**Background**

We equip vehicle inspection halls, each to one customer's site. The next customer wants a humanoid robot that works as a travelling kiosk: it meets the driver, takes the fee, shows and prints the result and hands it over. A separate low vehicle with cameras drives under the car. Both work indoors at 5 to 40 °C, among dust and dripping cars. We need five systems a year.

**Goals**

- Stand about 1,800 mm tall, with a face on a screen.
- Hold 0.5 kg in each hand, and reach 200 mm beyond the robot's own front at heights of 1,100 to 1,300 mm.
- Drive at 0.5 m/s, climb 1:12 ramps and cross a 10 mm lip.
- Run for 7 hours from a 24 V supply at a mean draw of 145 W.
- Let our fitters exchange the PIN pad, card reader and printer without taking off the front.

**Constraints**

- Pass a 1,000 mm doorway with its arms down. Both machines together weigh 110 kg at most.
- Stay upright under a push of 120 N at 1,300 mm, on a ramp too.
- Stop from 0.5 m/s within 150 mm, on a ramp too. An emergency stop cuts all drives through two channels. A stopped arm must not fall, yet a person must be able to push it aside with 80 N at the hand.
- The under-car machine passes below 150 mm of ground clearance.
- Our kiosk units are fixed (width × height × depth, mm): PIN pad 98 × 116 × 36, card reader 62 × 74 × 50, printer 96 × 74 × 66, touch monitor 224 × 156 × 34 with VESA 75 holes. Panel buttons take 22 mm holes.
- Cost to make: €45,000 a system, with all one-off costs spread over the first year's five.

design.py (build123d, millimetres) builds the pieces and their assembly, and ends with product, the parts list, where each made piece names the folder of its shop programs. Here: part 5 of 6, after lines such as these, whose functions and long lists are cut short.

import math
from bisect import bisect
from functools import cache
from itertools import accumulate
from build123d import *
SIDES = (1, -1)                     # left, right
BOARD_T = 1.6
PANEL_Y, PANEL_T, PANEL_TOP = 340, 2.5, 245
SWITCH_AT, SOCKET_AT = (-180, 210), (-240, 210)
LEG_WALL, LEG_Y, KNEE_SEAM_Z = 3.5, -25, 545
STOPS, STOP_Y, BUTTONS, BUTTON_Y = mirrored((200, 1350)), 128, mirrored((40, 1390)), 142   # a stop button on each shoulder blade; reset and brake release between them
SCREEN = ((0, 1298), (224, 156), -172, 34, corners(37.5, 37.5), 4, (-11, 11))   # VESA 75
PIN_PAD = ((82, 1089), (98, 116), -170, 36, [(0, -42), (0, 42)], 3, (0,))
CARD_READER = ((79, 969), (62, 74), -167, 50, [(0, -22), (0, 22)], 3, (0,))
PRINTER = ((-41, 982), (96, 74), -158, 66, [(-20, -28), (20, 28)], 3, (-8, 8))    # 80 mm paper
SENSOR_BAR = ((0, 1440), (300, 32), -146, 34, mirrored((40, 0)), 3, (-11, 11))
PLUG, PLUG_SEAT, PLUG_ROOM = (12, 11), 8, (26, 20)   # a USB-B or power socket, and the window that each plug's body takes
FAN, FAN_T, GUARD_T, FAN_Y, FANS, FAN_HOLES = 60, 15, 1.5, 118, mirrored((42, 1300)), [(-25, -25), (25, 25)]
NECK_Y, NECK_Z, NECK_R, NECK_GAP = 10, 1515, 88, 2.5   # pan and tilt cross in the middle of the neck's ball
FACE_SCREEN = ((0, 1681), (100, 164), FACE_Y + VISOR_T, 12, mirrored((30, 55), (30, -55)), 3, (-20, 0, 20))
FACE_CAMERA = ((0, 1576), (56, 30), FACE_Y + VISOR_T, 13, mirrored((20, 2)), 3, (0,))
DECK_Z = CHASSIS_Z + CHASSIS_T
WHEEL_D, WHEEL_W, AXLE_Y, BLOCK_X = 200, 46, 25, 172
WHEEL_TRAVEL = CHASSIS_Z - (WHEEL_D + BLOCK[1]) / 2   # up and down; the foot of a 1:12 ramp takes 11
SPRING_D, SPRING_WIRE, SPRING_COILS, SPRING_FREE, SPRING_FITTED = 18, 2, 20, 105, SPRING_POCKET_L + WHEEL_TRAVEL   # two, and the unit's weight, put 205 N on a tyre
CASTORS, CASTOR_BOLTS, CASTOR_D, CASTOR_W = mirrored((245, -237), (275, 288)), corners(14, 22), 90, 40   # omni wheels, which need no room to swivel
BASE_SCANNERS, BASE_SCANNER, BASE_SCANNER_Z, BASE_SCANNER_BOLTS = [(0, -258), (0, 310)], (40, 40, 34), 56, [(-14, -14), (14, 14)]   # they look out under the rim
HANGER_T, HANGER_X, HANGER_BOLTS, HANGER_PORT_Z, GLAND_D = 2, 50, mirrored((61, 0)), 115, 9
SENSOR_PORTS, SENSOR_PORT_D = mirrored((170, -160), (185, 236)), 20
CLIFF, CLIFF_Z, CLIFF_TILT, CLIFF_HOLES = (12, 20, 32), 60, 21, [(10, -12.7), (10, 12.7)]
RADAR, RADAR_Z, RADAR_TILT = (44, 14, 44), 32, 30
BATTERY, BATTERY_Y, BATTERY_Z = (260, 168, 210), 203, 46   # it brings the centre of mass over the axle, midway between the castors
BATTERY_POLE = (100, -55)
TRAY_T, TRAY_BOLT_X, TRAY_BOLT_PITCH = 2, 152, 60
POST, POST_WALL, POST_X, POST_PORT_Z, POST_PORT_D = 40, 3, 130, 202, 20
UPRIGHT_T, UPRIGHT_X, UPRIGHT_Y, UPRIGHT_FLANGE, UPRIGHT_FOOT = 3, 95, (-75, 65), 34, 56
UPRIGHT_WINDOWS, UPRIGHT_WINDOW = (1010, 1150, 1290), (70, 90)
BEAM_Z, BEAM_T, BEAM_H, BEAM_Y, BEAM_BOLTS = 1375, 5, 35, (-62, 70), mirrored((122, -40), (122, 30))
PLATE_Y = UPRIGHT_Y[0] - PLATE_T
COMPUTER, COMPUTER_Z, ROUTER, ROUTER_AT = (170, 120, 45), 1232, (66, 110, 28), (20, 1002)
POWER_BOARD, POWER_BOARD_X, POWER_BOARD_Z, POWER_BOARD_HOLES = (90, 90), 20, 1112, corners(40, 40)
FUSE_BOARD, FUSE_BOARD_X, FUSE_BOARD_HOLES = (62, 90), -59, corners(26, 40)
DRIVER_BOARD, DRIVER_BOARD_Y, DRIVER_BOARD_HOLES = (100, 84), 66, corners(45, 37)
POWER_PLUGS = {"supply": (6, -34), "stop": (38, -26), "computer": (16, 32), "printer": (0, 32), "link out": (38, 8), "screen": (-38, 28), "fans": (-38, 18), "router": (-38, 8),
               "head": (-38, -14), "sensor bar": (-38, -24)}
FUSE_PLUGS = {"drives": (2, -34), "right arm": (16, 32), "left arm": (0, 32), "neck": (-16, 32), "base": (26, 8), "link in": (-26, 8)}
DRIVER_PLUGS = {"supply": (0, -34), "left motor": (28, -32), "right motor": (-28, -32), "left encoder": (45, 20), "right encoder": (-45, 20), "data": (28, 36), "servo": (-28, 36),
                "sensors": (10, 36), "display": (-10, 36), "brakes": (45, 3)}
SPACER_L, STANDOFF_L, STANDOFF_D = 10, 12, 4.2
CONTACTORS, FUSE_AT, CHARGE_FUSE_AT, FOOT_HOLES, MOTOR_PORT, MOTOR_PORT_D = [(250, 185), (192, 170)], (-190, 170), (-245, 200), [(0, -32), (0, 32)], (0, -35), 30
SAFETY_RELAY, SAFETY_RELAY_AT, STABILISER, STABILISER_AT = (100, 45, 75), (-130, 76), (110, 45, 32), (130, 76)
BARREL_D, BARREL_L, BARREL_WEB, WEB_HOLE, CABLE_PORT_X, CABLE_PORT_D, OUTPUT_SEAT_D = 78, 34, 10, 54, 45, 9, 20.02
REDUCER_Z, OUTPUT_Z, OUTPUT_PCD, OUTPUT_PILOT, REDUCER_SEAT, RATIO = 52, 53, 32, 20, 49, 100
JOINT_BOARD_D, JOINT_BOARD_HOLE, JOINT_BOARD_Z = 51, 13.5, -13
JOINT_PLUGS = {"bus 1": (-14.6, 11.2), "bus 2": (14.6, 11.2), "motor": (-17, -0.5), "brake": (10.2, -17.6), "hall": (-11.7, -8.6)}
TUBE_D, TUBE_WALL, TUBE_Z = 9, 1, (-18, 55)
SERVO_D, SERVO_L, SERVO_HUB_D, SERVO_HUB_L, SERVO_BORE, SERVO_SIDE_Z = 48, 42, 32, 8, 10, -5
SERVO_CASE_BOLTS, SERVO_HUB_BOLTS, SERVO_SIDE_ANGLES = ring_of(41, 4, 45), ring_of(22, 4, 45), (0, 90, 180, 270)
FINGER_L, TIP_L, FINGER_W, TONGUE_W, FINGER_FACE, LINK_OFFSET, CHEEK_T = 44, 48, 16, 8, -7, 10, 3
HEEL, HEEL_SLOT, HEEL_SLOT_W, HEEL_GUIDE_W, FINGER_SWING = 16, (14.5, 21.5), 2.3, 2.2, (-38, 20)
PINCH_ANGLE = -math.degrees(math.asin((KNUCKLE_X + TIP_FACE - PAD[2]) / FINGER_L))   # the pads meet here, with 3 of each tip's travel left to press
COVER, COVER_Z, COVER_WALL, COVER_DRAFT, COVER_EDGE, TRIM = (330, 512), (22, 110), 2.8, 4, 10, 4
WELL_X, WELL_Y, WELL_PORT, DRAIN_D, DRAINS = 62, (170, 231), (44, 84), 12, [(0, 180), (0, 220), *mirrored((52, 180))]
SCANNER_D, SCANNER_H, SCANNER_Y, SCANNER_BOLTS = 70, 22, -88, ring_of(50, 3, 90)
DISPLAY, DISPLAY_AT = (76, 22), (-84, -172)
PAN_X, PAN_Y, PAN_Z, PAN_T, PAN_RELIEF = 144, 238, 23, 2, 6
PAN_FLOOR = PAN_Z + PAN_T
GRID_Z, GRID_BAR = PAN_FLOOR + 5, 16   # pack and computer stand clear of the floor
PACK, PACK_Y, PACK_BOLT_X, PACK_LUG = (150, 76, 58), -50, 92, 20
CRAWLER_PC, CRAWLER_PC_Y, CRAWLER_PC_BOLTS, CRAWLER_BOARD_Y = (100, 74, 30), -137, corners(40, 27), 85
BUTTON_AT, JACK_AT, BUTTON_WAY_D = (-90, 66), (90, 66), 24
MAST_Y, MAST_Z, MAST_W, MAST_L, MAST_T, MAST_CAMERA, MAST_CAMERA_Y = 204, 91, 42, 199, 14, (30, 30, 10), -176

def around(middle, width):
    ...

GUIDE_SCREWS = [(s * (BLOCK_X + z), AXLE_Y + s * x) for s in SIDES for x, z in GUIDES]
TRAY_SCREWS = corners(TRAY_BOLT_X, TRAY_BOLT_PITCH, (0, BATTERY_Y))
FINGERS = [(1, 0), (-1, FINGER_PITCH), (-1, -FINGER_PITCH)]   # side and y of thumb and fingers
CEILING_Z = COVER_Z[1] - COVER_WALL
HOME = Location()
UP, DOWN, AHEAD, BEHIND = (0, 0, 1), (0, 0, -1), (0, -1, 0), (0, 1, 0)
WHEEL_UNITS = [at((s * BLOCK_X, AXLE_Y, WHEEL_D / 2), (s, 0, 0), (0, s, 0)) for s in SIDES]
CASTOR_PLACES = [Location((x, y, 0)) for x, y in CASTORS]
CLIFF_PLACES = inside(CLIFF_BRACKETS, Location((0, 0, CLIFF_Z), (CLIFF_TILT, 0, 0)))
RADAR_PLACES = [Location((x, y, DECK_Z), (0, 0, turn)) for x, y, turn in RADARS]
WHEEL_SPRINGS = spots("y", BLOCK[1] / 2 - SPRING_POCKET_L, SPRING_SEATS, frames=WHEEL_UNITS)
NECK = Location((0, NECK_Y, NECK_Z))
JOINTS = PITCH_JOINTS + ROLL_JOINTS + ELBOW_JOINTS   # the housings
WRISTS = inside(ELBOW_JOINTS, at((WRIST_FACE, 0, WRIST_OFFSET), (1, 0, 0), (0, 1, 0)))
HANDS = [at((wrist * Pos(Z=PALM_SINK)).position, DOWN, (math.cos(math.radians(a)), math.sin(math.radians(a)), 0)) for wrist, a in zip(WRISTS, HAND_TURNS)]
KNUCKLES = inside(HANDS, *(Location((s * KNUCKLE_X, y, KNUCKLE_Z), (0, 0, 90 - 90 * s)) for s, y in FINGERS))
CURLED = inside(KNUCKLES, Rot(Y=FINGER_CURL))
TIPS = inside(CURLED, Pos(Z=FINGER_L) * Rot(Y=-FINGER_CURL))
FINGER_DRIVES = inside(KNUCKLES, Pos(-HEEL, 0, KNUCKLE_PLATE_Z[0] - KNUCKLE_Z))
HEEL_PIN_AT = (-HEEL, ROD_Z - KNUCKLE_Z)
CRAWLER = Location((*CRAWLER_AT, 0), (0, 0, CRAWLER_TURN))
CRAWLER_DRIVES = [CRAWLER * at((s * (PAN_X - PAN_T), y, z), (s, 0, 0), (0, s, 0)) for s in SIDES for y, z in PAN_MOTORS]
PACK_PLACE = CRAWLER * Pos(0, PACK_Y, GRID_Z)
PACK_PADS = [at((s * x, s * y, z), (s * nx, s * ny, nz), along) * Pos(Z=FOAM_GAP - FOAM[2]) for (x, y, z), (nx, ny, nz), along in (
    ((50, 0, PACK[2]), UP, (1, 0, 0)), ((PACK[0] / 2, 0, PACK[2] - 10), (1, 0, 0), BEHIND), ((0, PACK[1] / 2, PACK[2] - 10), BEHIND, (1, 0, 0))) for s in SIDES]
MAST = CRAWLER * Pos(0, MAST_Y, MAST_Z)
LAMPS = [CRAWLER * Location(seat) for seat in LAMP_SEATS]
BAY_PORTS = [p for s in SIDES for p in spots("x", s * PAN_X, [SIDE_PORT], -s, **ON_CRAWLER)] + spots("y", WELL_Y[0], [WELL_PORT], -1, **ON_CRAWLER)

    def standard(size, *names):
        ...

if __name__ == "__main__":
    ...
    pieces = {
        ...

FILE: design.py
        **standard("ISO7380 M4x10", "Computer screw"),
        **standard("ISO7380 M4x12", "Crawler computer screw"),
        **standard("ISO10642 M3x10", "Wrist screw"),
        **standard("ISO10642 M3x12", "Pan servo screw"),
        **standard("ISO4032 M3", "Lamp nut"),
        **standard("ISO4026 M3x8", "Mast set screw"),
        **standard("ISO4026 M4x6", "Crawler set screw"),
        **standard("ISO7089 M4", "Tilt washer"),
        **standard("TAPPING 2.2x6.5", "Hand board screw", "Finger servo screw"),
        **standard("TAPPING 2.9x13", "Knuckle plate screw"),
        **standard("TAPPING 3.5x25", "Fan screw"),
        **standard("ISO2338 2x22", "Heel pin"),
        **standard("ISO2338 3x16", "Housing dowel"),
        **standard("ISO2338 4x16", "Output dowel"),
        **standard("ISO2338 6x18", "Mast pin"),
        **standard("INSERT M3x6", "Head insert", "Arm insert", "Mast insert"),
        **standard("INSERT M4x6", "Brace insert", "Post insert"),
        **standard("INSERT M5x8", "Hood insert", "Torso insert"),
        **standard("STANDOFF M3x12", "Standoff"),
        **standard("CLINCH M4", "Pan nut", "Yoke nut"),
        **standard("CLINCH M5", "Front nut", "Back nut", "Tail nut"),
        **standard("CLINCH M6", "Beam nut"),
    }

    # ------------------------------------------------------------ bodies, joints and drives

    def copies(k, *names, **counted):
        """The copies that belong to the k-th of several like units: one of each name, and so many of each counted one."""
        counts = {**dict.fromkeys(names, 1), **{name.replace("_", " "): count for name, count in counted.items()}}
        return [f"{name}-{k * count + i + 1}" for name, count in counts.items() for i in range(count)]

    def joined(how, k, other, *names, **counted):
        return [[name, other, how] for name in copies(k, *names, **counted)]

    def pair(how, k, a, b):
        return [[*copies(k, a, b), how]]

    def way(frame, x=0, y=0, z=0):
        return list((frame * Pos(x, y, z)).position - frame.position)

    def hinge(name, on, moves, frame, axis, span=None, **more):
        return {"name": name, "type": "hinge", "on": on, "moves": moves, "at": list(frame.position), "axis": list(axis), **({"range": list(span)} if span else {}), **more}

    def drive(joint, by, rated, peak, speed, **more):
        return {"joint": joint, "by": by, "rated": rated, "peak": peak, "speed": speed, **more}

    def joint_fixed(k):
        return copies(k, "Joint housing", "Stator", "Joint shield", "Circular spline", "Brake", "Joint board",
                      Rotor_bearing_outer=2, Reducer_screw=6, Joint_spacer=3, Joint_board_screw=3, Housing_dowel=2)

    def joint_output(k):
        return copies(k, "Flexspline", "Cable tube", "Output encoder ring", Output_screw=6, Output_dowel=2)

    def joint_cap(k):
        return copies(k - 2, "Clamp ring", "Joint cap", Housing_screw=6, Cap_screw=3)

    def tip_of(f):
        """The tip of the f-th digit, and its pad."""
        hand, digit = divmod(f, 3)
        return [f"Fingertip-{2 * hand + digit}", f"Finger pad-{len(TIPS) + 2 * hand + digit}"] if digit else copies(hand, "Thumb tip", "Thumb pad")

    SIDE_NAMES, FINGER_NAMES = ("left", "right"), ("thumb", "first finger", "second finger")

    SHUT, OPEN, PINCH = [HEEL * math.tan(math.radians(a)) - HEEL_PIN_AT[1] for a in (*FINGER_SWING, PINCH_ANGLE)]
    bodies, joints, drives, couples, loops, joins, stops, springs = {"frame": ["Chassis-1"]}, [], [], [], [], [], [], []

    for k, (s, side) in enumerate(zip(SIDES, SIDE_NAMES)):
        carrier, wheel, shoulder, upper, forearm, hand = (f"{side} {link}" for link in ("suspension", "wheel", "shoulder", "upper arm", "forearm", "hand"))
        # The brakes stop it at 1.75 m/s2 and pitch it with 85 Nm; the rear castors stay down to 125 Nm.
        bodies[carrier] = copies(k, "Bearing block", "Bearing ring", "Wheel motor", Guide_bushing=2, Axle_bearing_outer=2, Wheel_motor_screw=4)
        joints.append({"name": carrier, "type": "slide", "on": "frame", "moves": carrier, "at": [*GUIDE_SCREWS[2 * k], WHEEL_D / 2], "axis": list(UP),
                       "range": [-WHEEL_TRAVEL, WHEEL_TRAVEL]})
        stops += [{"joint": carrier, "at": end, "between": [f"Bearing block-{k + 1}", other]} for end, other in ((-WHEEL_TRAVEL, f"Guide washer-{2 * k + 1}"), (WHEEL_TRAVEL, "Chassis-1"))]
        springs += [{"copy": name, "from": [carrier, list(place.position)], "to": ["frame", list((place * Pos(Z=SPRING_FITTED)).position)]}
                    for name, place in zip(copies(k, Wheel_spring=2), WHEEL_SPRINGS[2 * k:])]
        bodies[wheel] = copies(k, "Axle", "Axle spacer", "Circlip", "Wheel motor shaft", "Key", "Drive wheel", "Drive tyre", "Wheel washer", "Wheel screw", Axle_bearing_inner=2)
        joints.append(hinge(wheel, carrier, wheel, WHEEL_UNITS[k], (1, 0, 0)))
        drives.append(drive(wheel, copies(k, "Wheel motor", "Wheel motor shaft"), 10, 25, 290, brake=True))
        joins += [[ring, f"Axle-{k + 1}", how] for ring, how in zip(copies(k, Axle_bearing_inner=2), ("glue", "press"))]
        joins += pair("press", k, "Key", "Axle") + joined("glue", k, f"Bearing block-{k + 1}", Guide_bushing=2)
        joins += pair("snap", k, "Circlip", "Axle")
        joins += joined("weld", k, f"Leg post-{k + 1}", "Post foot", "Post cap")   # MIG, all round
        joins += joined("crimp", k, f"Leg post-{k + 1}", Leg_nut=3)

        bodies[shoulder] = joint_output(k) + joint_fixed(k + 2) + joint_cap(k + 2) + copies(k, "Shoulder bracket", "Shoulder grommet", "Shoulder sleeve")
        bodies[upper] = joint_output(k + 2) + joint_output(k + 4) + copies(k, "Arm spar", "Spar screw", "Upper arm", "Upper arm cover", Arm_insert=4, Arm_screw=4)
        bodies[forearm] = joint_fixed(k + 4) + joint_cap(k + 4) + copies(k, "Forearm", "Servo", "Wrist ring", Wrist_screw=4)
        bodies[hand] = copies(k, "Servo output", "Palm", "Knuckle plate", "Hand board", Palm_screw=4, Knuckle_plate_screw=3, Hand_board_screw=2,
                              Finger_servo=3, Finger_servo_screw=6, Knuckle_pin=6)
        joins += [[f"Shoulder sleeve-{k + 1}", f"Joint housing-{k + 3}", "glue"]]   # the wrist ring is captive, and slides off its screws once the palm is off
        joins += joined("press", k, f"Upper arm cover-{k + 1}", Arm_insert=4) + joined("press", k, f"Knuckle plate-{k + 1}", Knuckle_pin=6)
        # Hanging, the arm pitches from 40 degrees back to level in front; to go over the top of the shoulder's rim it is first rolled out
        arm_axes = [("shoulder pitch", "frame", shoulder, "frame", (-1, 0, 0), (-40, 180), 45, {"after": {f"{side} shoulder roll": 25}}),
                    ("shoulder roll", shoulder, upper, shoulder, (0, -s, 0), (0, 90), 45, {}),
                    ("elbow", upper, forearm, forearm, (0, -s, 0), (-135, 135), 60, {})]
        for j, (name, on, moves, housing_on, axis, span, speed, more) in zip((k, k + 2, k + 4), arm_axes):
            name, rotor = f"{side} {name}", f"{side} {name} rotor"
            bodies[rotor] = copies(j, "Rotor shaft", "Rotor", "Wave generator", "Brake disc", Rotor_bearing_inner=2)
            joints += [hinge(name, on, moves, JOINTS[j], axis, span, **more), hinge(rotor, housing_on, rotor, JOINTS[j], axis)]
            couples.append({"follows": rotor, "drive": name, "ratio": -RATIO if housing_on == on else RATIO, "between": copies(j, "Wave generator", "Flexspline"), "unit": True})
            drives.append(drive(name, copies(j, "Stator", "Rotor"), 16, 28, speed, brake=True))   # peak: 0.4 Nm x 100 x 70 %
            joins += pair("glue", j, "Stator", "Joint housing") + pair("glue", j, "Rotor", "Rotor shaft")   # the brake's disc slides on the shaft's flat
            joins += joined("press", j, f"Joint housing-{j + 1}", Housing_dowel=2) + joined("press", j, f"Flexspline-{j + 1}", Output_dowel=2)
            joins += joined("press", j, f"Rotor shaft-{j + 1}", "Wave generator", Rotor_bearing_inner=2)
            joins += joined("glue", j, f"Cable tube-{j + 1}", "Flexspline", "Output encoder ring")
            joins += [[ring, seat, "press"] for ring, seat in zip(copies(j, Rotor_bearing_outer=2), copies(j, "Joint housing", "Joint shield"))]
        joints.append(hinge(f"{side} wrist", forearm, hand, HANDS[k], DOWN, (-120, 120)))
        drives.append(drive(f"{side} wrist", copies(k, "Servo", "Servo output"), 4, 8, 90))

        # A servo's rod rocks each finger by its heel; the link keeps the fingertip parallel.
        for f, name in enumerate((f"{side} {name}" for name in FINGER_NAMES), 3 * k):
            rod, link, tip, axis = f"{name} rod", f"{name} link", f"{name} tip", way(KNUCKLES[f], y=1)
            bodies.update({rod: copies(f, "Finger servo rod", "Heel pin"), name: copies(f, "Finger", "Finger pad"), link: copies(f, "Finger link"),
                           tip: tip_of(f) + copies(f, Tip_pin=2)})
            joints += [{"name": rod, "type": "slide", "on": hand, "moves": rod, "at": list(FINGER_DRIVES[f].position), "axis": list(DOWN), "range": [SHUT, OPEN],
                        "after": {f"{side} {axis_name}": 0 for axis_name in ("shoulder pitch", "shoulder roll", "elbow", "wrist")}},
                       hinge(name, hand, name, KNUCKLES[f], axis), hinge(link, hand, link, KNUCKLES[f] * Pos(X=LINK_OFFSET), axis), hinge(tip, name, tip, TIPS[f], axis)]
            loops += [{"between": [name, rod], "type": "slot", "at": list((KNUCKLES[f] * Pos(HEEL_PIN_AT[0], 0, HEEL_PIN_AT[1])).position), "axis": axis, "along": way(CURLED[f], x=1)},
                      {"between": [link, tip], "at": list((TIPS[f] * Pos(X=LINK_OFFSET)).position), "axis": axis}]
            drives.append(drive(rod, copies(f, "Finger servo", "Finger servo rod"), 50, 70, 18))
            joins += pair("press", f, "Heel pin", "Finger servo rod") + joined("press", f, tip_of(f)[0], Tip_pin=2)
            joins += pair("glue", f, "Finger pad", "Finger") + [[*tip_of(f), "glue"]]

    for k, place in enumerate(CASTOR_PLACES):
        wheel = f"castor wheel {k + 1}"
        bodies[wheel] = copies(k, "Castor wheel")
        joints.append(hinge(wheel, "frame", wheel, place * Pos(Z=CASTOR_D / 2), (1, 0, 0)))

    bodies["neck"] = copies(2, "Servo output") + copies(3, "Servo") + copies(0, "Pan bearing inner", "Neck shaft", "Neck yoke", "Yoke nut", "Tilt stub", "Tilt bearing inner", "Tilt washer",
                                                                             "Tilt screw", Neck_shaft_screw=4, Yoke_screw=4, Tilt_servo_screw=4)
    bodies["head"] = copies(3, "Servo output") + copies(0, "Head frame", "Tilt bearing outer", "Head front", "Head back", "Face screen", "Face screen panel", "Face camera",
                                                        "Face camera lens", "Visor", Head_frame_screw=4, Brace_insert=4, Brace_screw=4, Head_insert=3, Head_screw=3, Face_screw=6, Ear_pod=2)
    # Panned past 40 degrees and tilted well down at once, the chin would meet a collar strap; the controller must leave those corners out
    joints += [hinge("neck pan", "frame", "neck", NECK, UP, (-60, 60)), hinge("neck tilt", "neck", "head", NECK, (1, 0, 0), (-20, 20))]
    drives += [drive(name, copies(k, "Servo", "Servo output"), 4, 8, speed) for k, name, speed in ((2, "neck pan", 60), (3, "neck tilt", 45))]

    CRAWLER_RUN = 500
    bodies["crawler"] = (copies(0, "Crawler pan", "Crawler battery", "Pack strap", "Gutter", "Crawler computer", "Power button", "Mast bush", "Mast servo", "Crawler cover", "Slot frame",
                                "Laser scanner", "Crawler display", Mast_bracket=2, Pan_nut=6, Crawler_motor=4, Crawler_motor_screw=8, Pan_screw=2, Crawler_computer_screw=4,
                                Range_sensor=2, Range_sensor_screw=4, Lamp_strip=2, Mast_servo_screw=2, Scanner_screw=3, Cover_post=4, Post_insert=4, Cover_screw=4)
                         + copies(1, "Driver board", "Charging socket") + copies(2, Standoff=4) + copies(3, Board_screw=4, Panel_nut=2)
                         + copies(0, "Display bezel", "Bay grid", "Bay gasket", Bay_grommet=3, Range_bezel=2, Lamp_screw=4, Lamp_nut=4, Mast_screw=4, Pack_pad=6))
    bodies["camera arm"] = copies(0, "Camera arm", "Arm camera", "Mast pin", "Mast servo shaft", "Mast insert", "Mast set screw")
    joints += [{"name": "crawler run", "type": "slide", "on": "frame", "moves": "crawler", "at": list(CRAWLER.position), "axis": way(CRAWLER, y=-1), "range": [0, CRAWLER_RUN], "loose": True},
               hinge("camera arm", "crawler", "camera arm", MAST, way(CRAWLER, x=-1), (0, 90))]
    drives.append(drive("camera arm", copies(0, "Mast servo", "Mast servo shaft"), 0.5, 1.5, 60))
    CRAWLER_WHEELS = [f"crawler wheel {k + 1}" for k in range(4)]
    for k, wheel in enumerate(CRAWLER_WHEELS):
        bodies[wheel] = copies(k, "Crawler motor shaft", "Crawler wheel", "Crawler tyre", "Crawler set screw")
        joints.append(hinge(wheel, "crawler", wheel, CRAWLER_DRIVES[k], way(CRAWLER, x=1)))
        drives.append(drive(wheel, copies(k, "Crawler motor", "Crawler motor shaft"), 0.5, 2, 1300))

    # Cover sections are bonded with epoxy along their flanges; trim and visor are stuck on with tape that peels off for service.
    def bonded(a, *others):
        return [[f"{a}-1", name if name[-1].isdigit() else f"{name}-1", "glue"] for name in others]

    for k, side in enumerate(SIDE_NAMES):
        n = k + 1
        joins += bonded(f"Hood cheek {side}", "Hood nose", "Hood top", f"Base band-{n}") + bonded(f"Tail cheek {side}", "Tail deck", "Tail panel", f"Hub disc-{n}")
        joins += bonded(f"Thigh {side}", f"Shin {side}", f"Hip disc-{n}", f"Knee disc-{n}") + bonded(f"Shin {side}", f"Ankle disc-{n}")
        joins += joined("press", k, f"Hood cheek {side}-1", "Hood insert") + joined("press", k, f"Cover angle-{k + 3}", "Tail nut")
        joins += joined("press", k, f"Upright {side}-1", Front_nut=2, Back_nut=2, Beam_nut=2)
        joins += [[name, seat, "press"] for name, seat in zip(copies(k, Torso_insert=2), (f"Shoulder front {side}-1", "Belly front-1"))]
    for k, half in enumerate(("front", "back")):
        joins += bonded(f"Chest {half}", f"Belly {half}", f"Shoulder {half} left", f"Shoulder {half} right", *copies(k, Collar_strap=2)) + bonded(f"Belly {half}", f"Pelvis panel-{k + 1}")
    # Lid, display and lens come fitted to their units, and the printer's lid swings open for a new roll
    joins += bonded("Printer", "Printer lid") + bonded("PIN pad", "PIN pad display") + bonded("Sensor bar", "Sensor bar lens")
    joins += bonded("Tail deck", "Ankle block") + bonded("Head front", "Visor", *copies(0, Ear_pod=2)) + joined("press", 0, "Head front-1", Brace_insert=4, Head_insert=3)
    joins += pair("glue", 0, "Pan bearing outer", "Neck housing") + pair("press", 0, "Pan bearing inner", "Neck shaft") + bonded("Head frame", "Tilt bearing outer")
    joins += pair("press", 0, "Yoke nut", "Neck yoke") + pair("press", 0, "Mast insert", "Camera arm")
    joins += bonded("Crawler cover", "Slot frame", "Bay gasket", "Crawler display", "Display bezel", *copies(0, Range_bezel=2, Cover_post=4)) + bonded("Camera arm", "Arm camera", "Mast pin")
    joins += joined("press", 0, "Electronics plate-1", Standoff=8) + joined("press", 2, "Crawler pan-1", Standoff=4)
    joins += bonded("Battery strap", *copies(0, Battery_pad=4)) + bonded("Pack strap", *copies(0, Pack_pad=6)) + bonded("Crawler pan", "Gutter")
    joins += joined("press", 0, "Crawler pan-1", Pan_nut=6) + joined("press", 0, "Mast bracket-2", "Mast bush")
    joins += [join for k in range(4) for join in pair("press", k, "Post insert", "Cover post")]

    # ------------------------------------------------------------ order of assembly

    def put(direction, travel, k=0, *names, **counted):
        return {"put": copies(k, *names, **counted), "from": list(direction), "travel": travel}

    def led(path, k=0, *names, **counted):
        return {"put": copies(k, *names, **counted), "path": [list(move) for move in path]}

    def first(k, name):
        return {"put": copies(k, name)}

    def bring(name, direction, travel):
        return {"put": [f"@{name}"], "from": list(direction), "travel": travel}

    def group(name, *steps):
        return {"group": name, "steps": list(steps)}

    def bearing_in(direction, travel, k, name):
        return put(direction, travel, k, f"{name} inner", f"{name} outer")

    def wheel_unit(k):
        out, back = way(WHEEL_UNITS[k], z=1), way(WHEEL_UNITS[k], z=-1)
        return [group(f"axle {k + 1}", first(k, "Axle"), bearing_in(back, 55, 2 * k + 1, "Axle bearing"), put(back, 42, k, "Axle spacer"), bearing_in(back, 20, 2 * k, "Axle bearing"),
                      put(back, 10, k, "Circlip"), put(DOWN, 10, k, "Key")),
                group(f"wheel unit {k + 1}", first(k, "Bearing block"), put(UP, 75, k, Guide_bushing=2), bring(f"axle {k + 1}", back, 115), put(back, 10, k, "Bearing ring"),
                      put(back, 35, k, "Wheel motor", "Wheel motor shaft"), put(back, 20, k, Wheel_motor_screw=4), put(out, 50, k, "Drive wheel", "Drive tyre"),
                      put(out, 10, k, "Wheel washer"), put(out, 25, k, "Wheel screw"), put(UP, 60, k, Wheel_spring=2))]

    def actuator(k):
        """The output's dowels are pressed into the loose reducer, over an anvil that stands in the flexspline's cup.
        The wave generator is pressed home by its hub while it lies open, and the shaft's other end is backed up."""
        out, back = way(JOINTS[k], z=1), way(JOINTS[k], z=-1)
        return [group(f"rotor {k + 1}", first(k, "Rotor shaft"), put(out, 35, k, "Rotor")),
                group(f"shield {k + 1}", first(k, "Joint shield"), bearing_in(back, 8, 2 * k + 1, "Rotor bearing")),
                group(f"reducer {k + 1}", {"put": copies(k, "Flexspline", "Circular spline")}, put(out, 8, k, Output_dowel=2)),
                group(f"actuator {k + 1}", first(k, "Joint housing"), put(back, 8, k, Housing_dowel=2), bearing_in(out, 28, 2 * k, "Rotor bearing"), put(out, 22, k, "Stator"),
                      bring(f"rotor {k + 1}", out, 42), bring(f"shield {k + 1}", out, 22), put(out, 12, k, "Wave generator"), bring(f"reducer {k + 1}", out, 15),
                      put(out, 36, k, Reducer_screw=6), put(out, 78, k, "Cable tube"), put(back, 8, k, "Output encoder ring"),
                      put(back, 22, k, "Brake", "Brake disc"), put(back, 14, k, Joint_spacer=3), put(back, 10, k, "Joint board"), put(back, 10, k, Joint_board_screw=3))]

    def capping(k):
        return [put(BEHIND, 12, k - 2, "Clamp ring"), put(BEHIND, 24, k - 2, Housing_screw=6), put(BEHIND, 22, k - 2, "Joint cap"), put(BEHIND, 40, k - 2, Cap_screw=3)]

    def finger(f):
        side, face = way(HANDS[f // 3], y=1 if FINGERS[f % 3][1] >= 0 else -1), way(TIPS[f], x=-1)
        tip, pad = tip_of(f)
        return ([group(f"finger {f + 1}", first(f, "Finger"), put(face, 5, f, "Finger pad")), group(f"fingertip {f + 1}", {"put": [tip]}, {"put": [pad], "from": face, "travel": 5})],
                [put(UP, 60, f, "Finger servo", "Finger servo rod"), put(UP, 50, f, Finger_servo_screw=2), bring(f"finger {f + 1}", DOWN, 20), put(side, 50, f, "Heel pin"),
                 put(DOWN, 12, f, "Finger link"), put(side, 40, f, Knuckle_pin=2), bring(f"fingertip {f + 1}", DOWN, 12), put(side, 20, f, Tip_pin=2)])

    def forearm(k):
        fingers = [finger(f) for f in range(3 * k, 3 * k + 3)]
        wrist_screws = [put(way(WRISTS[k] * Rot(Z=a), x=1), 12, 4 * k + i, "Wrist screw") for i, a in enumerate(SERVO_SIDE_ANGLES)]
        return [*(step for aside, _ in fingers for step in aside),
                group(f"knuckles {k + 1}", first(k, "Knuckle plate"), *(step for _, steps in fingers for step in steps), put(UP, 10, k, "Hand board"), put(UP, 10, k, Hand_board_screw=2)),
                group(f"forearm {k + 1}", first(k, "Forearm"), bring(f"actuator {k + 5}", AHEAD, 60), *capping(k + 4), put(DOWN, 50, k, "Servo", "Servo output"), *wrist_screws,
                      put(DOWN, 25, k, "Wrist ring"), put(DOWN, 10, k, "Palm"), put(DOWN, 105, k, Palm_screw=4), bring(f"knuckles {k + 1}", DOWN, 75), put(DOWN, 15, k, Knuckle_plate_screw=3))]

    def cover_half(k, half, towards):
        return [first(0, f"Chest {half}"), put(DOWN, 20, 0, f"Belly {half}"), *(put((s, 0, 0), 20, 0, f"Shoulder {half} {side}") for s, side in zip(SIDES, SIDE_NAMES)),
                put(DOWN, 20, k, "Pelvis panel"), put(UP, 50, k, Collar_strap=2)]

    OUTWARD = [(s, 0, 0) for s in SIDES]
    sides = list(enumerate(zip(SIDE_NAMES, OUTWARD)))
    crawler_out = [way(place, z=1) for place in CRAWLER_DRIVES]
    crawler_left, crawler_right, crawler_rear, crawler_front = way(CRAWLER, x=1), way(CRAWLER, x=-1), way(CRAWLER, y=1), way(CRAWLER, y=-1)
    order = [
        *wheel_unit(0), *wheel_unit(1),
        *(group(f"scanner {k + 1}", first(k, "Scanner hanger"), put(DOWN, 10, k, "Base scanner"), put(UP, 12, k, Base_scanner_screw=2), put(OUTWARD[1], 10, k, "Scanner grommet"))
          for k in range(2)),
        *(group(f"post {k + 1}", first(k, "Post foot"), put(UP, 20, k, "Leg post"), put(UP, 20, k, "Post cap"), put(BEHIND, 10, k, "Post grommet"),
                put(OUTWARD[k], 12, k, Leg_nut=3)) for k in range(2)),
        *(group(f"tail angle {k + 1}", first(k + 2, "Cover angle"), put(AHEAD, 8, k, "Tail nut")) for k in range(2)),
        group("hood", first(0, "Hood nose"), put(UP, 20, 0, "Hood top"), *(put(out, 20, 0, f"Hood cheek {side}") for _, (side, out) in sides),
              put(BEHIND, 12, Hood_insert=2), put((0, -0.8, 0.6), 30, Base_band=2)),
        group("tail", first(0, "Tail panel"), put(UP, 20, 0, "Tail deck"), *(put(out, 20, 0, f"Tail cheek {side}") for _, (side, out) in sides),
              *(put(out, 10, k, "Hub disc") for k, (_, out) in sides), put(UP, 75, 0, "Ankle block"),
              put(BEHIND, 45, 0, "Main switch", "Charging socket"), put(AHEAD, 40, Panel_nut=2)),
        *(group(f"{side} leg", first(0, f"Shin {side}"), put(UP, 20, 0, f"Thigh {side}")) for side in SIDE_NAMES),
        *(group(f"{side} upright", first(0, f"Upright {side}"), put(BEHIND, 10, k, Front_nut=2), put(AHEAD, 10, k, Back_nut=2), put(DOWN, 10, k, Beam_nut=2)) for k, (side, _) in sides),
        group("electronics", first(0, "Electronics plate"), put(AHEAD, 15, Standoff=8), put(AHEAD, 10, 0, "Printer grommet", Plate_grommet=3), put(BEHIND, 20, 0, "Computer", "Router"), put(AHEAD, 15, Computer_screw=6),
              put(BEHIND, 15, 0, "Power board", "Fuse board"), *(put(BEHIND, 10, k, Board_screw=4) for k in (1, 2))),
        *(step for k in range(6) for step in actuator(k)), *forearm(0), *forearm(1),
        group("yoke", first(0, "Neck yoke"), put(OUTWARD[0], 8, 0, "Yoke nut")),
        *(group(f"mount {k + 1}", first(k, "Shoulder mount"), bring(f"actuator {k + 1}", out, 30), put(OUTWARD[1 - k], 50, k, Pitch_housing_screw=6)) for k, (_, out) in sides),
        group("pan servo", first(0, "Neck housing"), put(DOWN, 25, 2, "Servo", "Servo output"), *(put(way(Rot(Z=a), x=1), 15, i, "Pan servo screw") for i, a in enumerate(SERVO_SIDE_ANGLES))),
        group("neck shaft", first(0, "Neck shaft"), bearing_in(DOWN, 55, 0, "Pan bearing")),
        group("shoulders", first(0, "Shoulder beam"), bring("mount 1", DOWN, 10), bring("mount 2", DOWN, 10), put(UP, 45, Mount_screw=8),
              bring("pan servo", UP, 80), put(UP, 60, Neck_housing_screw=4), bring("neck shaft", UP, 55), put(UP, 70, Neck_shaft_screw=4),
              bring("yoke", UP, 10), put(UP, 12, Yoke_screw=4), led([(-9, 0, 0), (0, 0, 60)], 3, "Servo", "Servo output"),
              put(OUTWARD[0], 12, Tilt_servo_screw=4), put(UP, 60, 0, "Head frame"), put(OUTWARD[0], 12, Head_frame_screw=4), put(OUTWARD[1], 15, 0, "Tilt stub"),
              bearing_in(OUTWARD[1], 8, 0, "Tilt bearing"), put(OUTWARD[1], 5, 0, "Tilt washer"), put(OUTWARD[1], 20, 0, "Tilt screw")),
        group("face", first(0, "Head front"), put(BEHIND, 12, Brace_insert=4, Head_insert=3), put(AHEAD, 20, 0, "Face screen", "Face screen panel"),
              put(AHEAD, 20, 0, "Face camera", "Face camera lens"), put(BEHIND, 14, Face_screw=6), put(AHEAD, 10, 0, "Visor")),
        group("torso front", *cover_half(0, "front", AHEAD), put(BEHIND, 12, Torso_insert=4), put(AHEAD, 40, 0, "Chest screen", "Chest screen panel"),
              put(BEHIND, 14, Screen_screw=4)),
        group("torso back", *cover_half(1, "back", BEHIND), put(AHEAD, 20, Fan=2), put(AHEAD, 10, Fan_guard=2), put(AHEAD, 30, Fan_screw=4),
              put(BEHIND, 45, Stop_button=2, Push_button=2), put(AHEAD, 40, 1, Panel_nut=2), put(AHEAD, 40, 2, Panel_nut=2)),
        *(group(f"spar {k + 1}", first(k, "Upper arm"), put(AHEAD, 12, k, "Arm spar"), put(BEHIND, 30, k, "Spar screw")) for k in range(2)),
        *(group(f"arm cover {k + 1}", first(k, "Upper arm cover"), put(BEHIND, 10, k, Arm_insert=4)) for k in range(2)),
        group("battery strap", first(0, "Battery strap"), put(DOWN, 8, Battery_pad=4)),
        group("pack strap", first(0, "Pack strap"), *(put(way(PACK_PLACE * place, z=-1), 5, k, "Pack pad") for k, place in enumerate(PACK_PADS))),
        group("servo bracket", first(0, "Mast bracket"), put(crawler_left, 16, 0, "Mast servo", "Mast servo shaft"), put(crawler_left, 40, Mast_servo_screw=2)),
        group("bush bracket", first(1, "Mast bracket"), put(crawler_left, 10, 0, "Mast bush")),
        group("mast", first(0, "Camera arm"), put(UP, 20, 0, "Arm camera", "Mast insert"), put(crawler_right, 20, 0, "Mast pin"), bring("servo bracket", crawler_left, 16),
              put(UP, 22, 0, "Mast set screw"), bring("bush bracket", crawler_right, 10)),
        group("crawler cover", first(0, "Crawler cover"), put(UP, 20, 0, "Slot frame", "Laser scanner"), put(DOWN, 12, Scanner_screw=3), put(DOWN, 15, 0, "Crawler display", Cover_post=4),
              put(DOWN, 10, 0, "Bay gasket", Post_insert=4), put(UP, 5, 0, "Display bezel"), put(crawler_front, 5, Range_bezel=2),
              *(step for k, place in enumerate(LAMPS) for step in (put(way(place, z=1), 5, k, "Lamp strip"), put(way(place, z=1), 12, k, Lamp_screw=2), put(way(place, z=-1), 6, k, Lamp_nut=2)))),
        group("crawler", first(0, "Crawler pan"), put(DOWN, 8, Pan_nut=6), put(DOWN, 15, 2, Standoff=4),
              *(step for k, out in enumerate(crawler_out) for step in (
                  led([way(CRAWLER_DRIVES[k], z=-38), (0, 0, 80)], k, "Crawler motor", "Crawler motor shaft"), put(out, 10, k, Crawler_motor_screw=2),
                  put(out, 30, k, "Crawler wheel", "Crawler tyre"), put(DOWN, 12, k, "Crawler set screw"))),
              put(crawler_front, 10, Range_sensor=2), put(crawler_rear, 10, Range_sensor_screw=4), put(crawler_rear, 42, 0, "Power button"), put(crawler_rear, 42, 1, "Charging socket"),
              put(crawler_front, 40, 3, Panel_nut=2), put(UP, 10, 0, "Bay grid"), put(UP, 20, 0, "Crawler battery", "Crawler computer"), put(DOWN, 12, Crawler_computer_screw=4),
              put(UP, 10, 1, "Driver board"), put(UP, 10, 3, Board_screw=4),
              put(UP, 85, 0, "Gutter"), *(put(way(place, z=1), 8, k, "Bay grommet") for k, place in enumerate(BAY_PORTS)),
              bring("pack strap", UP, 70), bring("mast", UP, 85), put(UP, 10, Pan_screw=2, Mast_screw=4), bring("crawler cover", UP, 100), put(DOWN, 10, Cover_screw=4)),

        first(0, "Chassis"), put(UP, 15, 0, "Chassis grommet", Sensor_grommet=4), put(DOWN, 10, Cliff_bracket=6), put(DOWN, 14, Cliff_bracket_screw=12),
        *(step for k, place in enumerate(CLIFF_PLACES) for step in (put(way(place, x=-1), 10, k, "Cliff sensor"), put(way(place, x=1), 14, k, Cliff_sensor_screw=2))),
        put(DOWN, 10, Guide_shaft=4), put(UP, 25, Guide_screw=4), bring("wheel unit 1", DOWN, 100), bring("wheel unit 2", DOWN, 100), put(DOWN, 10, Guide_washer=4), put(DOWN, 25, 1, Guide_screw=4),
        put(DOWN, 10, Castor_riser=4), *(put(DOWN, 20, k, "Castor fork", "Castor wheel") for k in range(4)), put(UP, 55, Castor_screw=16),
        bring("scanner 1", DOWN, 10), bring("scanner 2", DOWN, 10), put(DOWN, 14, Hanger_screw=4),
        put(UP, 120, 0, "Battery tray"), put(UP, 15, Tray_screw=4), put(UP, 120, 0, "Battery"), bring("battery strap", UP, 120), put(UP, 15, Strap_screw=2),
        put(UP, 20, 0, "Safety relay", "Voltage stabiliser", "Main fuse", "Charge fuse", "Radar sensor", Contactor=2), put(UP, 15, Power_part_screw=12, Radar_screw=2), put(UP, 15, Board_spacer=4),
        put(UP, 15, 0, "Driver board"), put(UP, 10, Board_screw=4),
        bring("post 1", UP, 20), bring("post 2", UP, 20), put(UP, 20, Foot_screw=8),
        put(UP, 10, Cover_angle=2), bring("tail angle 1", UP, 10), bring("tail angle 2", UP, 10), put(UP, 14, Angle_screw=8),
        bring("hood", AHEAD, 280), put(BEHIND, 14, Hood_screw=2),
        *(step for k in (1, 2, 3) for step in (put(UP, 20, k, "Radar sensor"), put(UP, 15, k, Radar_screw=2))),   # the side radars stand behind the hood's screws
        bring("tail", BEHIND, 380), put(BEHIND, 60, Tail_screw=2),
        *(step for k, (side, out) in sides for step in (bring(f"{side} leg", UP, 590), put(out, 70, k, Leg_screw=3), put(out, 10, k, "Hip disc", "Knee disc", "Ankle disc"))),
        put(UP, 20, 0, "Waist plate"), bring("left upright", UP, 20), bring("right upright", UP, 20), put(UP, 12, Waist_clamp=2),
        *(led([(0, 0, 28), (80 * out[0], 0, 0)], k, Waist_screw=2) for k, (_, out) in sides), put(UP, 32, Waist_grommet=2),
        bring("electronics", AHEAD, 60), put(AHEAD, 15, Plate_screw=4), bring("shoulders", UP, 110), put(UP, 15, Beam_screw=4),
        *(step for k, (_, out) in sides for step in (put(out, 14, k, "Shoulder bracket"), put(out, 20, k, Output_screw=6), put(BEHIND, 16, k, "Shoulder grommet"),
                                                     bring(f"actuator {k + 3}", AHEAD, 30),
                                                     put(AHEAD, 60, k, "Shoulder sleeve"), *capping(k + 2))),
        bring("face", AHEAD, 130), put(BEHIND, 12, Brace_screw=4), put(BEHIND, 30, 0, "Head back"), put(BEHIND, 60, Head_screw=3), *(put(out, 10, k, "Ear pod") for k, (_, out) in sides),
        bring("torso front", AHEAD, 160), put(BEHIND, 14, Front_screw=4), put(AHEAD, 40, 0, "PIN pad", "PIN pad display"), put(AHEAD, 55, 0, "Card reader"),
        put(AHEAD, 70, 0, "Printer", "Printer lid"), put(AHEAD, 40, 0, "Sensor bar", "Sensor bar lens"), put(BEHIND, 70, Kiosk_screw=8),
        bring("torso back", BEHIND, 110), put(BEHIND, 80, Back_screw=4), *(put(out, 130, k, "Shoulder cuff") for k, (_, out) in sides),
        *(step for k, (_, out) in sides for step in (
            {"put": [f"@spar {k + 1}"], "path": [[0, -29, 0], [70 * out[0], 0, 0]]}, put(AHEAD, 18, k + 2, Output_screw=6), bring(f"forearm {k + 1}", BEHIND, 32),
            put(AHEAD, 18, k + 4, Output_screw=6), {"put": [f"@arm cover {k + 1}"], "path": [[0, -7, 0], [70 * out[0], 0, 0]]}, put(BEHIND, 35, k, Arm_screw=4))),
        bring("crawler", UP, 20),
    ]

    # ------------------------------------------------------------ cables

    def lead(d, *runs, finish="black rubber"):
        """A cable from corner to corner, each rounded with three diameters; a run is a body, a frame, and corners in that frame."""
        on, points = zip(*((body, (frame * Pos(*p)).position) for body, frame, *corners_in in runs for p in corners_in))
        ways = [(b - a).normalized() for a, b in zip(points, points[1:])]
        through = [(on[0], points[0], ways[0])]
        for body, corner, before, after in zip(on[1:], points[1:], ways, ways[1:]):
            reach = 3.05 * d * math.tan(math.radians(before.get_angle(after)) / 2)
            through += [(body, corner - before * reach, before), (body, corner + after * reach, after)]
        through.append((on[-1], points[-1], ways[-1]))
        through = [here for here, ahead in zip(through, [*through[1:], None]) if not ahead or (ahead[1] - here[1]).dot(here[2]) > 0.5]
        return {"d": d, "finish": finish, "through": [[body, list(p), list(heading)] for body, p, heading in through]}

    def cores(d, step, *runs):
        """Plus, minus and the CAN pair, each a step from the next."""
        beside = lambda p, n: tuple(Vector(p) + Vector(step) * (n * (d + 0.1)))
        return [lead(d, *((body, frame, *(beside(p, n) for p in points)) for body, frame, *points in runs), **colour) for n, colour in ((-1, RED), (0, {}), (1, DATA))]

    def wire(d, *points, **more):
        return lead(d, ("frame", HOME, *points), **more)

    def crawler_wire(d, *points, **more):
        return lead(d, ("crawler", CRAWLER, *points), **more)

    def rising(x, y, top, to):
        """Out of a plug or stud that points up, as far as the first corner."""
        return (x, y, top), (x, y, to)

    def on_driver(name, to, y=DRIVER_BOARD_Y, floor=DECK_Z, beside=0):
        high = {"supply": 16, "left motor": 10, "right motor": 10, "brakes": 6}.get(name, 7)
        return rising(DRIVER_PLUGS[name][0] + beside, y + DRIVER_PLUGS[name][1], floor + SPACER_L + BOARD_T + high, to)

    def on_crawler_driver(name, to, beside=0):
        return on_driver(name, to, CRAWLER_BOARD_Y, PAN_FLOOR, beside)

    def on_power_board(name, to, beside=0):
        """A plug of the power board, or of the fuse board beside it."""
        middle, (x, y) = (FUSE_BOARD_X, FUSE_PLUGS[name]) if name in FUSE_PLUGS else (POWER_BOARD_X, POWER_PLUGS[name])
        return [(middle + beside - x, depth, POWER_BOARD_Z + y) for depth in (PLATE_Y + STANDOFF_L + BOARD_T + (16 if name in ("supply", "drives") else 7), to)]

    def up_the_leg(s, beside, over):
        x, y, z = s * POST_X + beside, LEG_Y + over, POST_PORT_Z + over
        return (x, 26, z), (x, y, z), (x, y, UPRIGHT_WINDOWS[0] + 1.5 * s * beside)

    def on_safety_relay(x, to, row=-14):
        return rising(SAFETY_RELAY_AT[0] + x, SAFETY_RELAY_AT[1] + row, DECK_Z + SAFETY_RELAY[2], to)

    def on_stabiliser(x, to):
        return rising(STABILISER_AT[0] + x, STABILISER_AT[1], DECK_Z + STABILISER[2], to)

    def up_the_port(k, beside, over, start, to):
        return rising(SENSOR_PORTS[k][0] + beside, SENSOR_PORTS[k][1] + over, start, to)

    def sensor_lead(n, place, tail, *points):
        """From a sensor to the n-th of the safety relay's inputs."""
        return lead(2.5, ("frame", place, *tail), ("frame", HOME, *points, *on_safety_relay(10 * n - 45, 248 + 3 * (n % 5), 14)[::-1]), **DATA)

    def behind(kiosk, to, socket=0):
        (x, z), _, front, depth, _, _, sockets = kiosk
        return (x + sockets[socket], front + depth - PLUG_SEAT, z), (x + sockets[socket], to, z)

    def on_panel(place, beside, to, face=PANEL_Y):
        return [(place[0] + beside, y, place[1]) for y in (face - 38, to)]

    def in_plug(name, high=6):   # from the crimp contact to the loop, which clears a mated Micro-Fit 3.0
        x, y = JOINT_PLUGS[name]
        return (-x, y, JOINT_BOARD_Z - BOARD_T - high), (-x, y, CAP_LOOP_Z)

    def into_tube():
        return *in_plug("bus 2"), (0, 0, CAP_LOOP_Z), (0, 0, TUBE_Z[0])

    def into_port():
        return *in_plug("bus 1"), (31, 6, CAP_LOOP_Z), (CABLE_PORT_X, 0, -24)

    def through_neck(x, y):
        return (x, NECK_Y + y, 1321), (x, NECK_Y + y, BEAM_Z)

    def out_of_neck(x):
        return (x, NECK_Y - 2, 1420), (x, NECK_Y - 3, 1486), (x, NECK_Y - 34, 1496)

    # Humanoid. The battery gives 24 V nominal (LiFePO4, 50 Ah, 22 to 29 V) through the 40 A fuse and the main switch; the charging socket has a 10 A fuse.
    #   Its gauge reports on CAN: the computer warns at 25 % and parks at 15 %.
    #   24 V, always on and held there by the stabiliser, on charge too (10 A, 5 A drawn): power board -> computer (5 A fuse), printer (3 A fuse), converters (3 A fuse),
    #     safety relay with its sensors, the contactor coils and the wheel brakes (3 A fuse).
    #   24 V, drives, behind two 60 A contactors in series:
    #     wheels, 9 A rated, 21 A peak: driver board -> both gear motors; encoders and brakes on its 6-pin plugs.
    #     arms and neck, 13 A rated, 21 A peak: fuse board -> 7.5 A fuse for each arm (5.3 A rated, 9.7 A for seconds), 3 A for the neck. The bus is two loose PTFE
    #     cores of 0.82 mm2 (0.5 mm2 from wrist to hand) and a twisted CAN pair; it runs through the joints' middles from board to board, and its contacts are pushed
    #     into their plugs after threading. Each joint board drives its motor (2.5 A peak) by the stator's Hall sensors, switches the brake and carries the absolute
    #     encoder of the output; the servos have their own drivers. The hand boards end the bus, so the humanoid's driver board is left without R8.
    #   8 V, 3 A, on each hand board (2 A fuse): three finger servos.      12 V, 3 A: chest screen, router, two fans.      5 V, 3 A: face screen with camera, sensor bar.
    #   USB from the computer: chest screen, sensor bar, PIN pad, card reader, printer, both base scanners, and the face screen, whose lead ends in a JST GH plug
    #     (6.3 x 4.2) that passes the neck's bore. Ethernet: router.
    #   Both stop buttons lie in both channels of the safety relay. It drops the contactors, and with a third contact the wheel brakes' coils; it closes again only
    #     on the reset button, and only if both contactors have opened. A joint board drops its brake under 20 V, and its motor generates 17 V at most. The arm
    #     brakes hold 15 Nm, so a stopped arm can be pushed aside; the release button opens the wheel brakes while it is held. The computer stays on.
    #   Each of the six cliff sensors and four radars has its own lead and input at the safety relay, and trips it while the wheel brakes are open; the side that the robot
    #     drives away from is muted. The cliff beams meet the floor 130 beyond the castors, and a stop from 0.5 m/s takes 98. The radars see bumpers, sills, doors and
    #     people above the scanners' plane, and trip 200 from the covers. The scanners stop it within the same 200; a 1:12 ramp meets their plane farther out.
    # Crawler. Its battery gives 25 V (7.8 Ah, 15 A fuse, gauge on CAN) through the power button to its driver board: two gear motors on each bridge; behind the 3 A fuse the
    #   lamps (by a link on the brake plug), 12 V for the camera arm's servo, 5 V for range sensors and display, and 25 V with CAN for the computer, whose USB feeds scanner and camera.
    # A cable of several cores is drawn as one, and the slack that lets a cover be set aside is left out
    RED, DATA, CAP_LOOP_Z, CORE_D, ABREAST, ASLANT = dict(finish="red rubber"), dict(finish="grey rubber"), -38, 1.8, (0, 1, 0), (1, 1, 0)
    plus, minus = [(s * BATTERY_POLE[0], BATTERY_Y + BATTERY_POLE[1], BATTERY_Z + BATTERY[2] + 8) for s in (-1, 1)]
    fuse_in, fuse_out = [(FUSE_AT[0] + s * 10, FUSE_AT[1], DECK_Z + 34) for s in SIDES]
    charge_in, charge_out = [(CHARGE_FUSE_AT[0] + s * 10, CHARGE_FUSE_AT[1], DECK_Z + 22) for s in (-1, 1)]
    live, link_in, link_out, switched = [(x + s * 10, y, DECK_Z + 60) for x, y in CONTACTORS for s in SIDES]
    computer_low, computer_high = around(COMPUTER_Z, COMPUTER[1])
    router_back = UPRIGHT_Y[0] + ROUTER[2]
    cliff_tail, radar_tail = [(0, CLIFF[1], 0), (0, CLIFF[1] + 14, 0)], [(0, 6, RADAR_Z + 22), (0, 6, RADAR_Z + 44)]
    cables = [
        wire(5, *rising(*plus, 290), *rising(*fuse_in, 290)[::-1], **RED),
        wire(5, *rising(*fuse_out, SWITCH_AT[1]), *on_panel(SWITCH_AT, -5, 262)[::-1], **RED),
        wire(5, *on_panel(SWITCH_AT, 5, 270), (-160, 240, 278), (160, 240, 278), *rising(*live, 278)[::-1], **RED),
        wire(5, *rising(*link_in, 234), *rising(*link_out, 234)[::-1], **RED),
        wire(5, *rising(*switched, 240), (165, 104, 240), (70, 104, 240), *on_driver("supply", 240, beside=3.6)[::-1], **RED),
        wire(5, *rising(*minus, 300), *on_driver("supply", 300, beside=-3.6)[::-1]),
        wire(5, *rising(*live, 256), *on_stabiliser(45, 256)[::-1], **RED),
        wire(5, *rising(*minus, 285), *on_stabiliser(-45, 285)[::-1]),

        wire(5, *on_stabiliser(10, 210), *up_the_leg(1, 3.5, 3.5), (40, LEG_Y + 15, 1030), *on_power_board("supply", -10, -3.6)[::-1], **RED),
        wire(5, *on_stabiliser(-10, 206), *up_the_leg(1, -3.5, -3.5), (48, LEG_Y, 1010), *on_power_board("supply", -22, 3.6)[::-1]),
        wire(5, *rising(*switched, 252), (160, 60, 252), *up_the_leg(1, 3.5, -3.5), (0, LEG_Y - 6, 1016), *on_power_board("drives", -24, -3.6)[::-1], **RED),
        wire(5, *rising(*minus, 292), (108, 60, 292), *up_the_leg(1, -3.5, 3.5), (10, LEG_Y + 12, 1005), *on_power_board("drives", -12, 3.6)[::-1]),
        wire(3, *on_panel(SOCKET_AT, -4, 270), *rising(*charge_in, SOCKET_AT[1])[::-1], **RED),
        wire(4, *rising(*charge_out, 220), *rising(*fuse_out, 220)[::-1], **RED),
        wire(3, *on_panel(SOCKET_AT, 4, 280), (-200, 250, 270), (60, 250, 270), (70, 180, 280), *rising(*minus, 280)[::-1]),
        wire(4, *rising(*minus, 280), *rising(*TRAY_SCREWS[1], DECK_Z + TRAY_T + 6, 280)[::-1], finish="green rubber"),   # bonds the chassis
        wire(3, *rising(-40, plus[1], BATTERY_Z + BATTERY[2], 272), *on_driver("data", 272, beside=3)[::-1], **DATA),
        wire(3, *on_driver("data", 217, beside=-3), (-60, 34, 217), *up_the_leg(-1, 3.5, 3.5), (-58, LEG_Y, 1030), *on_power_board("base", -30)[::-1], **DATA),
        wire(3, *on_driver("data", 266), *on_safety_relay(28, 266)[::-1], **DATA),

        wire(3, *on_safety_relay(-20, 246), (-140, 30, 246), *up_the_leg(-1, -3.5, 3.5), (-35, LEG_Y - 10, 1020), *on_power_board("stop", -38)[::-1], **RED),
        wire(5, *on_safety_relay(-38, 254), (-155, 26, 254), *up_the_leg(-1, -3, -3), (-138, 50, 1200), (-190, 60, 1260), *on_panel(STOPS[1], -4, 60, STOP_Y)[::-1], **DATA),
        wire(3, *on_panel(STOPS[1], 5, 76, STOP_Y), *on_panel(STOPS[0], 0, 76, STOP_Y)[::-1], **DATA),
        wire(3, *on_panel(STOPS[1], 1, 70, STOP_Y), (-150, 86, 1360), *on_panel(BUTTONS[1], -3, 88, BUTTON_Y)[::-1], **DATA),
        wire(3, *on_panel(BUTTONS[1], 3, 88, BUTTON_Y), *on_panel(BUTTONS[0], 0, 88, BUTTON_Y)[::-1], **DATA),
        *(wire(3, *on_safety_relay(14 * k, 312 - 5 * k), (110, 185, 312 - 5 * k), *rising(x, y + 14, DECK_Z + 52, 292 - 5 * k)[::-1], **DATA) for k, (x, y) in enumerate(CONTACTORS)),
        wire(3, *on_safety_relay(42, 250), *on_driver("brakes", 250)[::-1], **RED),
        wire(3, *rising(*BASE_SCANNERS[0], BASE_SCANNER_Z + 6, HANGER_PORT_Z), (-80, BASE_SCANNERS[0][1], HANGER_PORT_Z), *up_the_port(2, 4, 0, HANGER_PORT_Z, 180), (-182, 26, 190),
             *up_the_leg(-1, 2, -5), (-74, -34, 1030), (-68, -34, computer_low), **DATA),
        wire(3, *rising(*BASE_SCANNERS[1], BASE_SCANNER_Z + 6, HANGER_PORT_Z), (-160, BASE_SCANNERS[1][1], HANGER_PORT_Z), *up_the_port(3, 3, 0, HANGER_PORT_Z, 180), (-158, 205, 180),
             (-158, 125, 180), (-190, 105, 180), (-190, 34, 196), *up_the_leg(-1, 5, -1.5), (-80, -34, 1030), (-80, -34, computer_low), **DATA),
        sensor_lead(0, CLIFF_PLACES[3], cliff_tail, *up_the_port(2, -2, -3, 125, 180), (-196, 60, 215)),
        sensor_lead(1, CLIFF_PLACES[4], cliff_tail, *up_the_port(2, -2, 3, 125, 176), (-200, 66, 222)),
        sensor_lead(2, RADAR_PLACES[3], radar_tail),
        sensor_lead(3, CLIFF_PLACES[5], cliff_tail, *up_the_port(3, -3, 0, 125, 190), (-150, 205, 215)),
        sensor_lead(4, RADAR_PLACES[2], radar_tail, (-142, 298, 235), (-142, 112, 256)),
        sensor_lead(5, RADAR_PLACES[0], radar_tail, (-146, -240, 170), (-146, -80, 170), (-70, -60, 180), (-70, 20, 240)),
        sensor_lead(6, CLIFF_PLACES[0], cliff_tail, *up_the_port(0, 2, -3, 125, 180), (70, -60, 185), (-60, 20, 244)),
        sensor_lead(7, CLIFF_PLACES[1], cliff_tail, *up_the_port(0, 2, 3, 125, 176), (74, -56, 185), (-56, 24, 246)),
        sensor_lead(8, RADAR_PLACES[1], radar_tail, (70, 6, 231), (-50, 26, 253)),
        sensor_lead(9, CLIFF_PLACES[2], cliff_tail, *up_the_port(1, 0, 0, 125, 180), (145, 225, 190), (145, 114, 228), (-60, 114, 228)),

        wire(4, *on_power_board("computer", -40), (4, -40, computer_low)),
        wire(2, *on_power_board("link out", -42), *on_power_board("link in", -42)[::-1], **DATA),
        wire(3, *on_power_board("printer", -18), (-30, -18, 1040), *behind(PRINTER, -30, 1)[::-1]),
        wire(3, (-51, -38, computer_low), (-51, -38, 1060), *behind(PRINTER, -45)[::-1], **DATA),
        wire(3, *on_power_board("router", -30), (36, -34, 1048), (36, router_back, 1048)),
        wire(4, (46, router_back, 1048), (46, -32, 1048), (72, -36, 1075), (72, -36, computer_low), **DATA),
        wire(3, *behind(PIN_PAD, -60), (72, -60, 1120), (72, -60, computer_low), **DATA),
        wire(3, *behind(CARD_READER, -48), (68, -48, 995), (70, -48, computer_low), **DATA),
        wire(3, *on_power_board("screen", -22), (40, -22, 1316), (3, -45, 1316), (3, -86, 1316), *behind(SCREEN, -102, 1)[::-1]),
        wire(4, (-3, -52, computer_high), (-3, -52, 1309), (-3, -86, 1309), *behind(SCREEN, -102)[::-1], **DATA),
        wire(3, *on_power_board("sensor bar", -12), (50, -12, 1330), (40, -66, 1355), *behind(SENSOR_BAR, -72, 1)[::-1]),
        wire(3, (-30, -66, computer_high), (-30, -66, 1370), *behind(SENSOR_BAR, -72)[::-1], **DATA),
        *(wire(1.4, *on_power_board("fans", 20, core), (x + core, FAN_Y - 8, 1235), (x + core, FAN_Y - 8, z - FAN / 2), **colour)
          for x, z in FANS for core, colour in ((-1, RED), (1, {}))),

        wire(3, *on_power_board("neck", -5), (-19, NECK_Y, 1300), (-19, NECK_Y, BEAM_Z - SERVO_L)),
        lead(3, ("frame", HOME, (22, NECK_Y, BEAM_Z - SERVO_L), (22, NECK_Y, 1321), *through_neck(2, 0)), ("neck", HOME, *out_of_neck(4), (4, NECK_Y - 44, NECK_Z), (4, NECK_Y - SERVO_D / 2, NECK_Z))),
        lead(3, ("frame", HOME, *on_power_board("head", 5), (0, NECK_Y + 2, 1280), *through_neck(-1, 2)), ("neck", HOME, *out_of_neck(0), (0, NECK_Y - 66, 1500)),
             ("head", HOME, (3, NECK_Y - 62, 1560), *behind(FACE_SCREEN, -80, 2)[::-1])),
        lead(3, ("frame", HOME, (-15, -40, computer_high), (-15, -40, 1306), (-1, NECK_Y - 2, 1306), through_neck(-1, -2)[1]), ("neck", HOME, *out_of_neck(-4), (-4, NECK_Y - 66, 1500)),
             ("head", HOME, (-3, NECK_Y - 62, 1560), *behind(FACE_SCREEN, -80)[::-1]), **DATA),
        lead(2, ("head", HOME, *behind(FACE_CAMERA, -86), *behind(FACE_SCREEN, -86, 1)[::-1]), **DATA),

        crawler_wire(3, (-PACK[0] / 2, PACK_Y + 25, 70), (-90, PACK_Y + 25, 72), (-94, 150, 72), (-94, PAN_Y - 38, 70), **RED),
        crawler_wire(3, (-86, PAN_Y - 38, 70), (-84, 150, 72), *on_crawler_driver("supply", 72, 3.6)[::-1], **RED),
        crawler_wire(3, (-30, PACK_Y + PACK[1] / 2, 68), (-30, 38, 68), *on_crawler_driver("supply", 68, -3.6)[::-1]),
        crawler_wire(4, (PACK[0] / 2, PACK_Y + 25, 70), (92, PACK_Y + 25, 72), (JACK_AT[0], 150, 72), (JACK_AT[0], PAN_Y - 38, 70)),
        crawler_wire(3, *on_crawler_driver("data", 80), (102, 60, 80), (102, -115, 45), (CRAWLER_PC[0] / 2, -115, 45)),
        crawler_wire(2, (50, PACK_Y + PACK[1] / 2, 74), (50, 45, 74), *on_crawler_driver("data", 74, -3)[::-1], **DATA),
        crawler_wire(0.9, *on_driver("brakes", 50, CRAWLER_BOARD_Y - 3, PAN_FLOOR), *on_driver("brakes", 50, CRAWLER_BOARD_Y + 3, PAN_FLOOR)[::-1], **RED),   # links pins 1 and 4
        *(crawler_wire(2.5, (x, SCANNER_Y, COVER_Z[1]), (x, SCANNER_Y, 97), *rising(x, CRAWLER_PC_Y, GRID_Z + CRAWLER_PC[2], 97)[::-1], **colour)
          for x, colour in ((-3, RED), (0, {}), (3, DATA))),
        crawler_wire(2, *on_crawler_driver("display", 87), (-60, 60, 87), (-86, 0, 90), *rising(*DISPLAY_AT, CEILING_Z - 7, 90)[::-1], **DATA),
        crawler_wire(2, *on_crawler_driver("servo", 60), (WELL_PORT[0] + 1.4, 150, 60), (WELL_PORT[0] + 1.4, 150, WELL_PORT[1]), (WELL_PORT[0] + 1.4, MAST_Y - 8, WELL_PORT[1]), **DATA),
        lead(2.5, ("camera arm", MAST, (0, MAST_CAMERA_Y + 12, 9.5), (0, -40, 9.5)), ("crawler", MAST, (0, -24, 4), (0, -18, -40)),
             ("crawler", CRAWLER, (WELL_PORT[0] - 1.2, 181, 51), *((WELL_PORT[0] - 1.2, y, WELL_PORT[1]) for y in (181, 156)), (40, 40, 97),
              *rising(40, CRAWLER_PC_Y, GRID_Z + CRAWLER_PC[2], 97)[::-1]), **DATA),
    ]
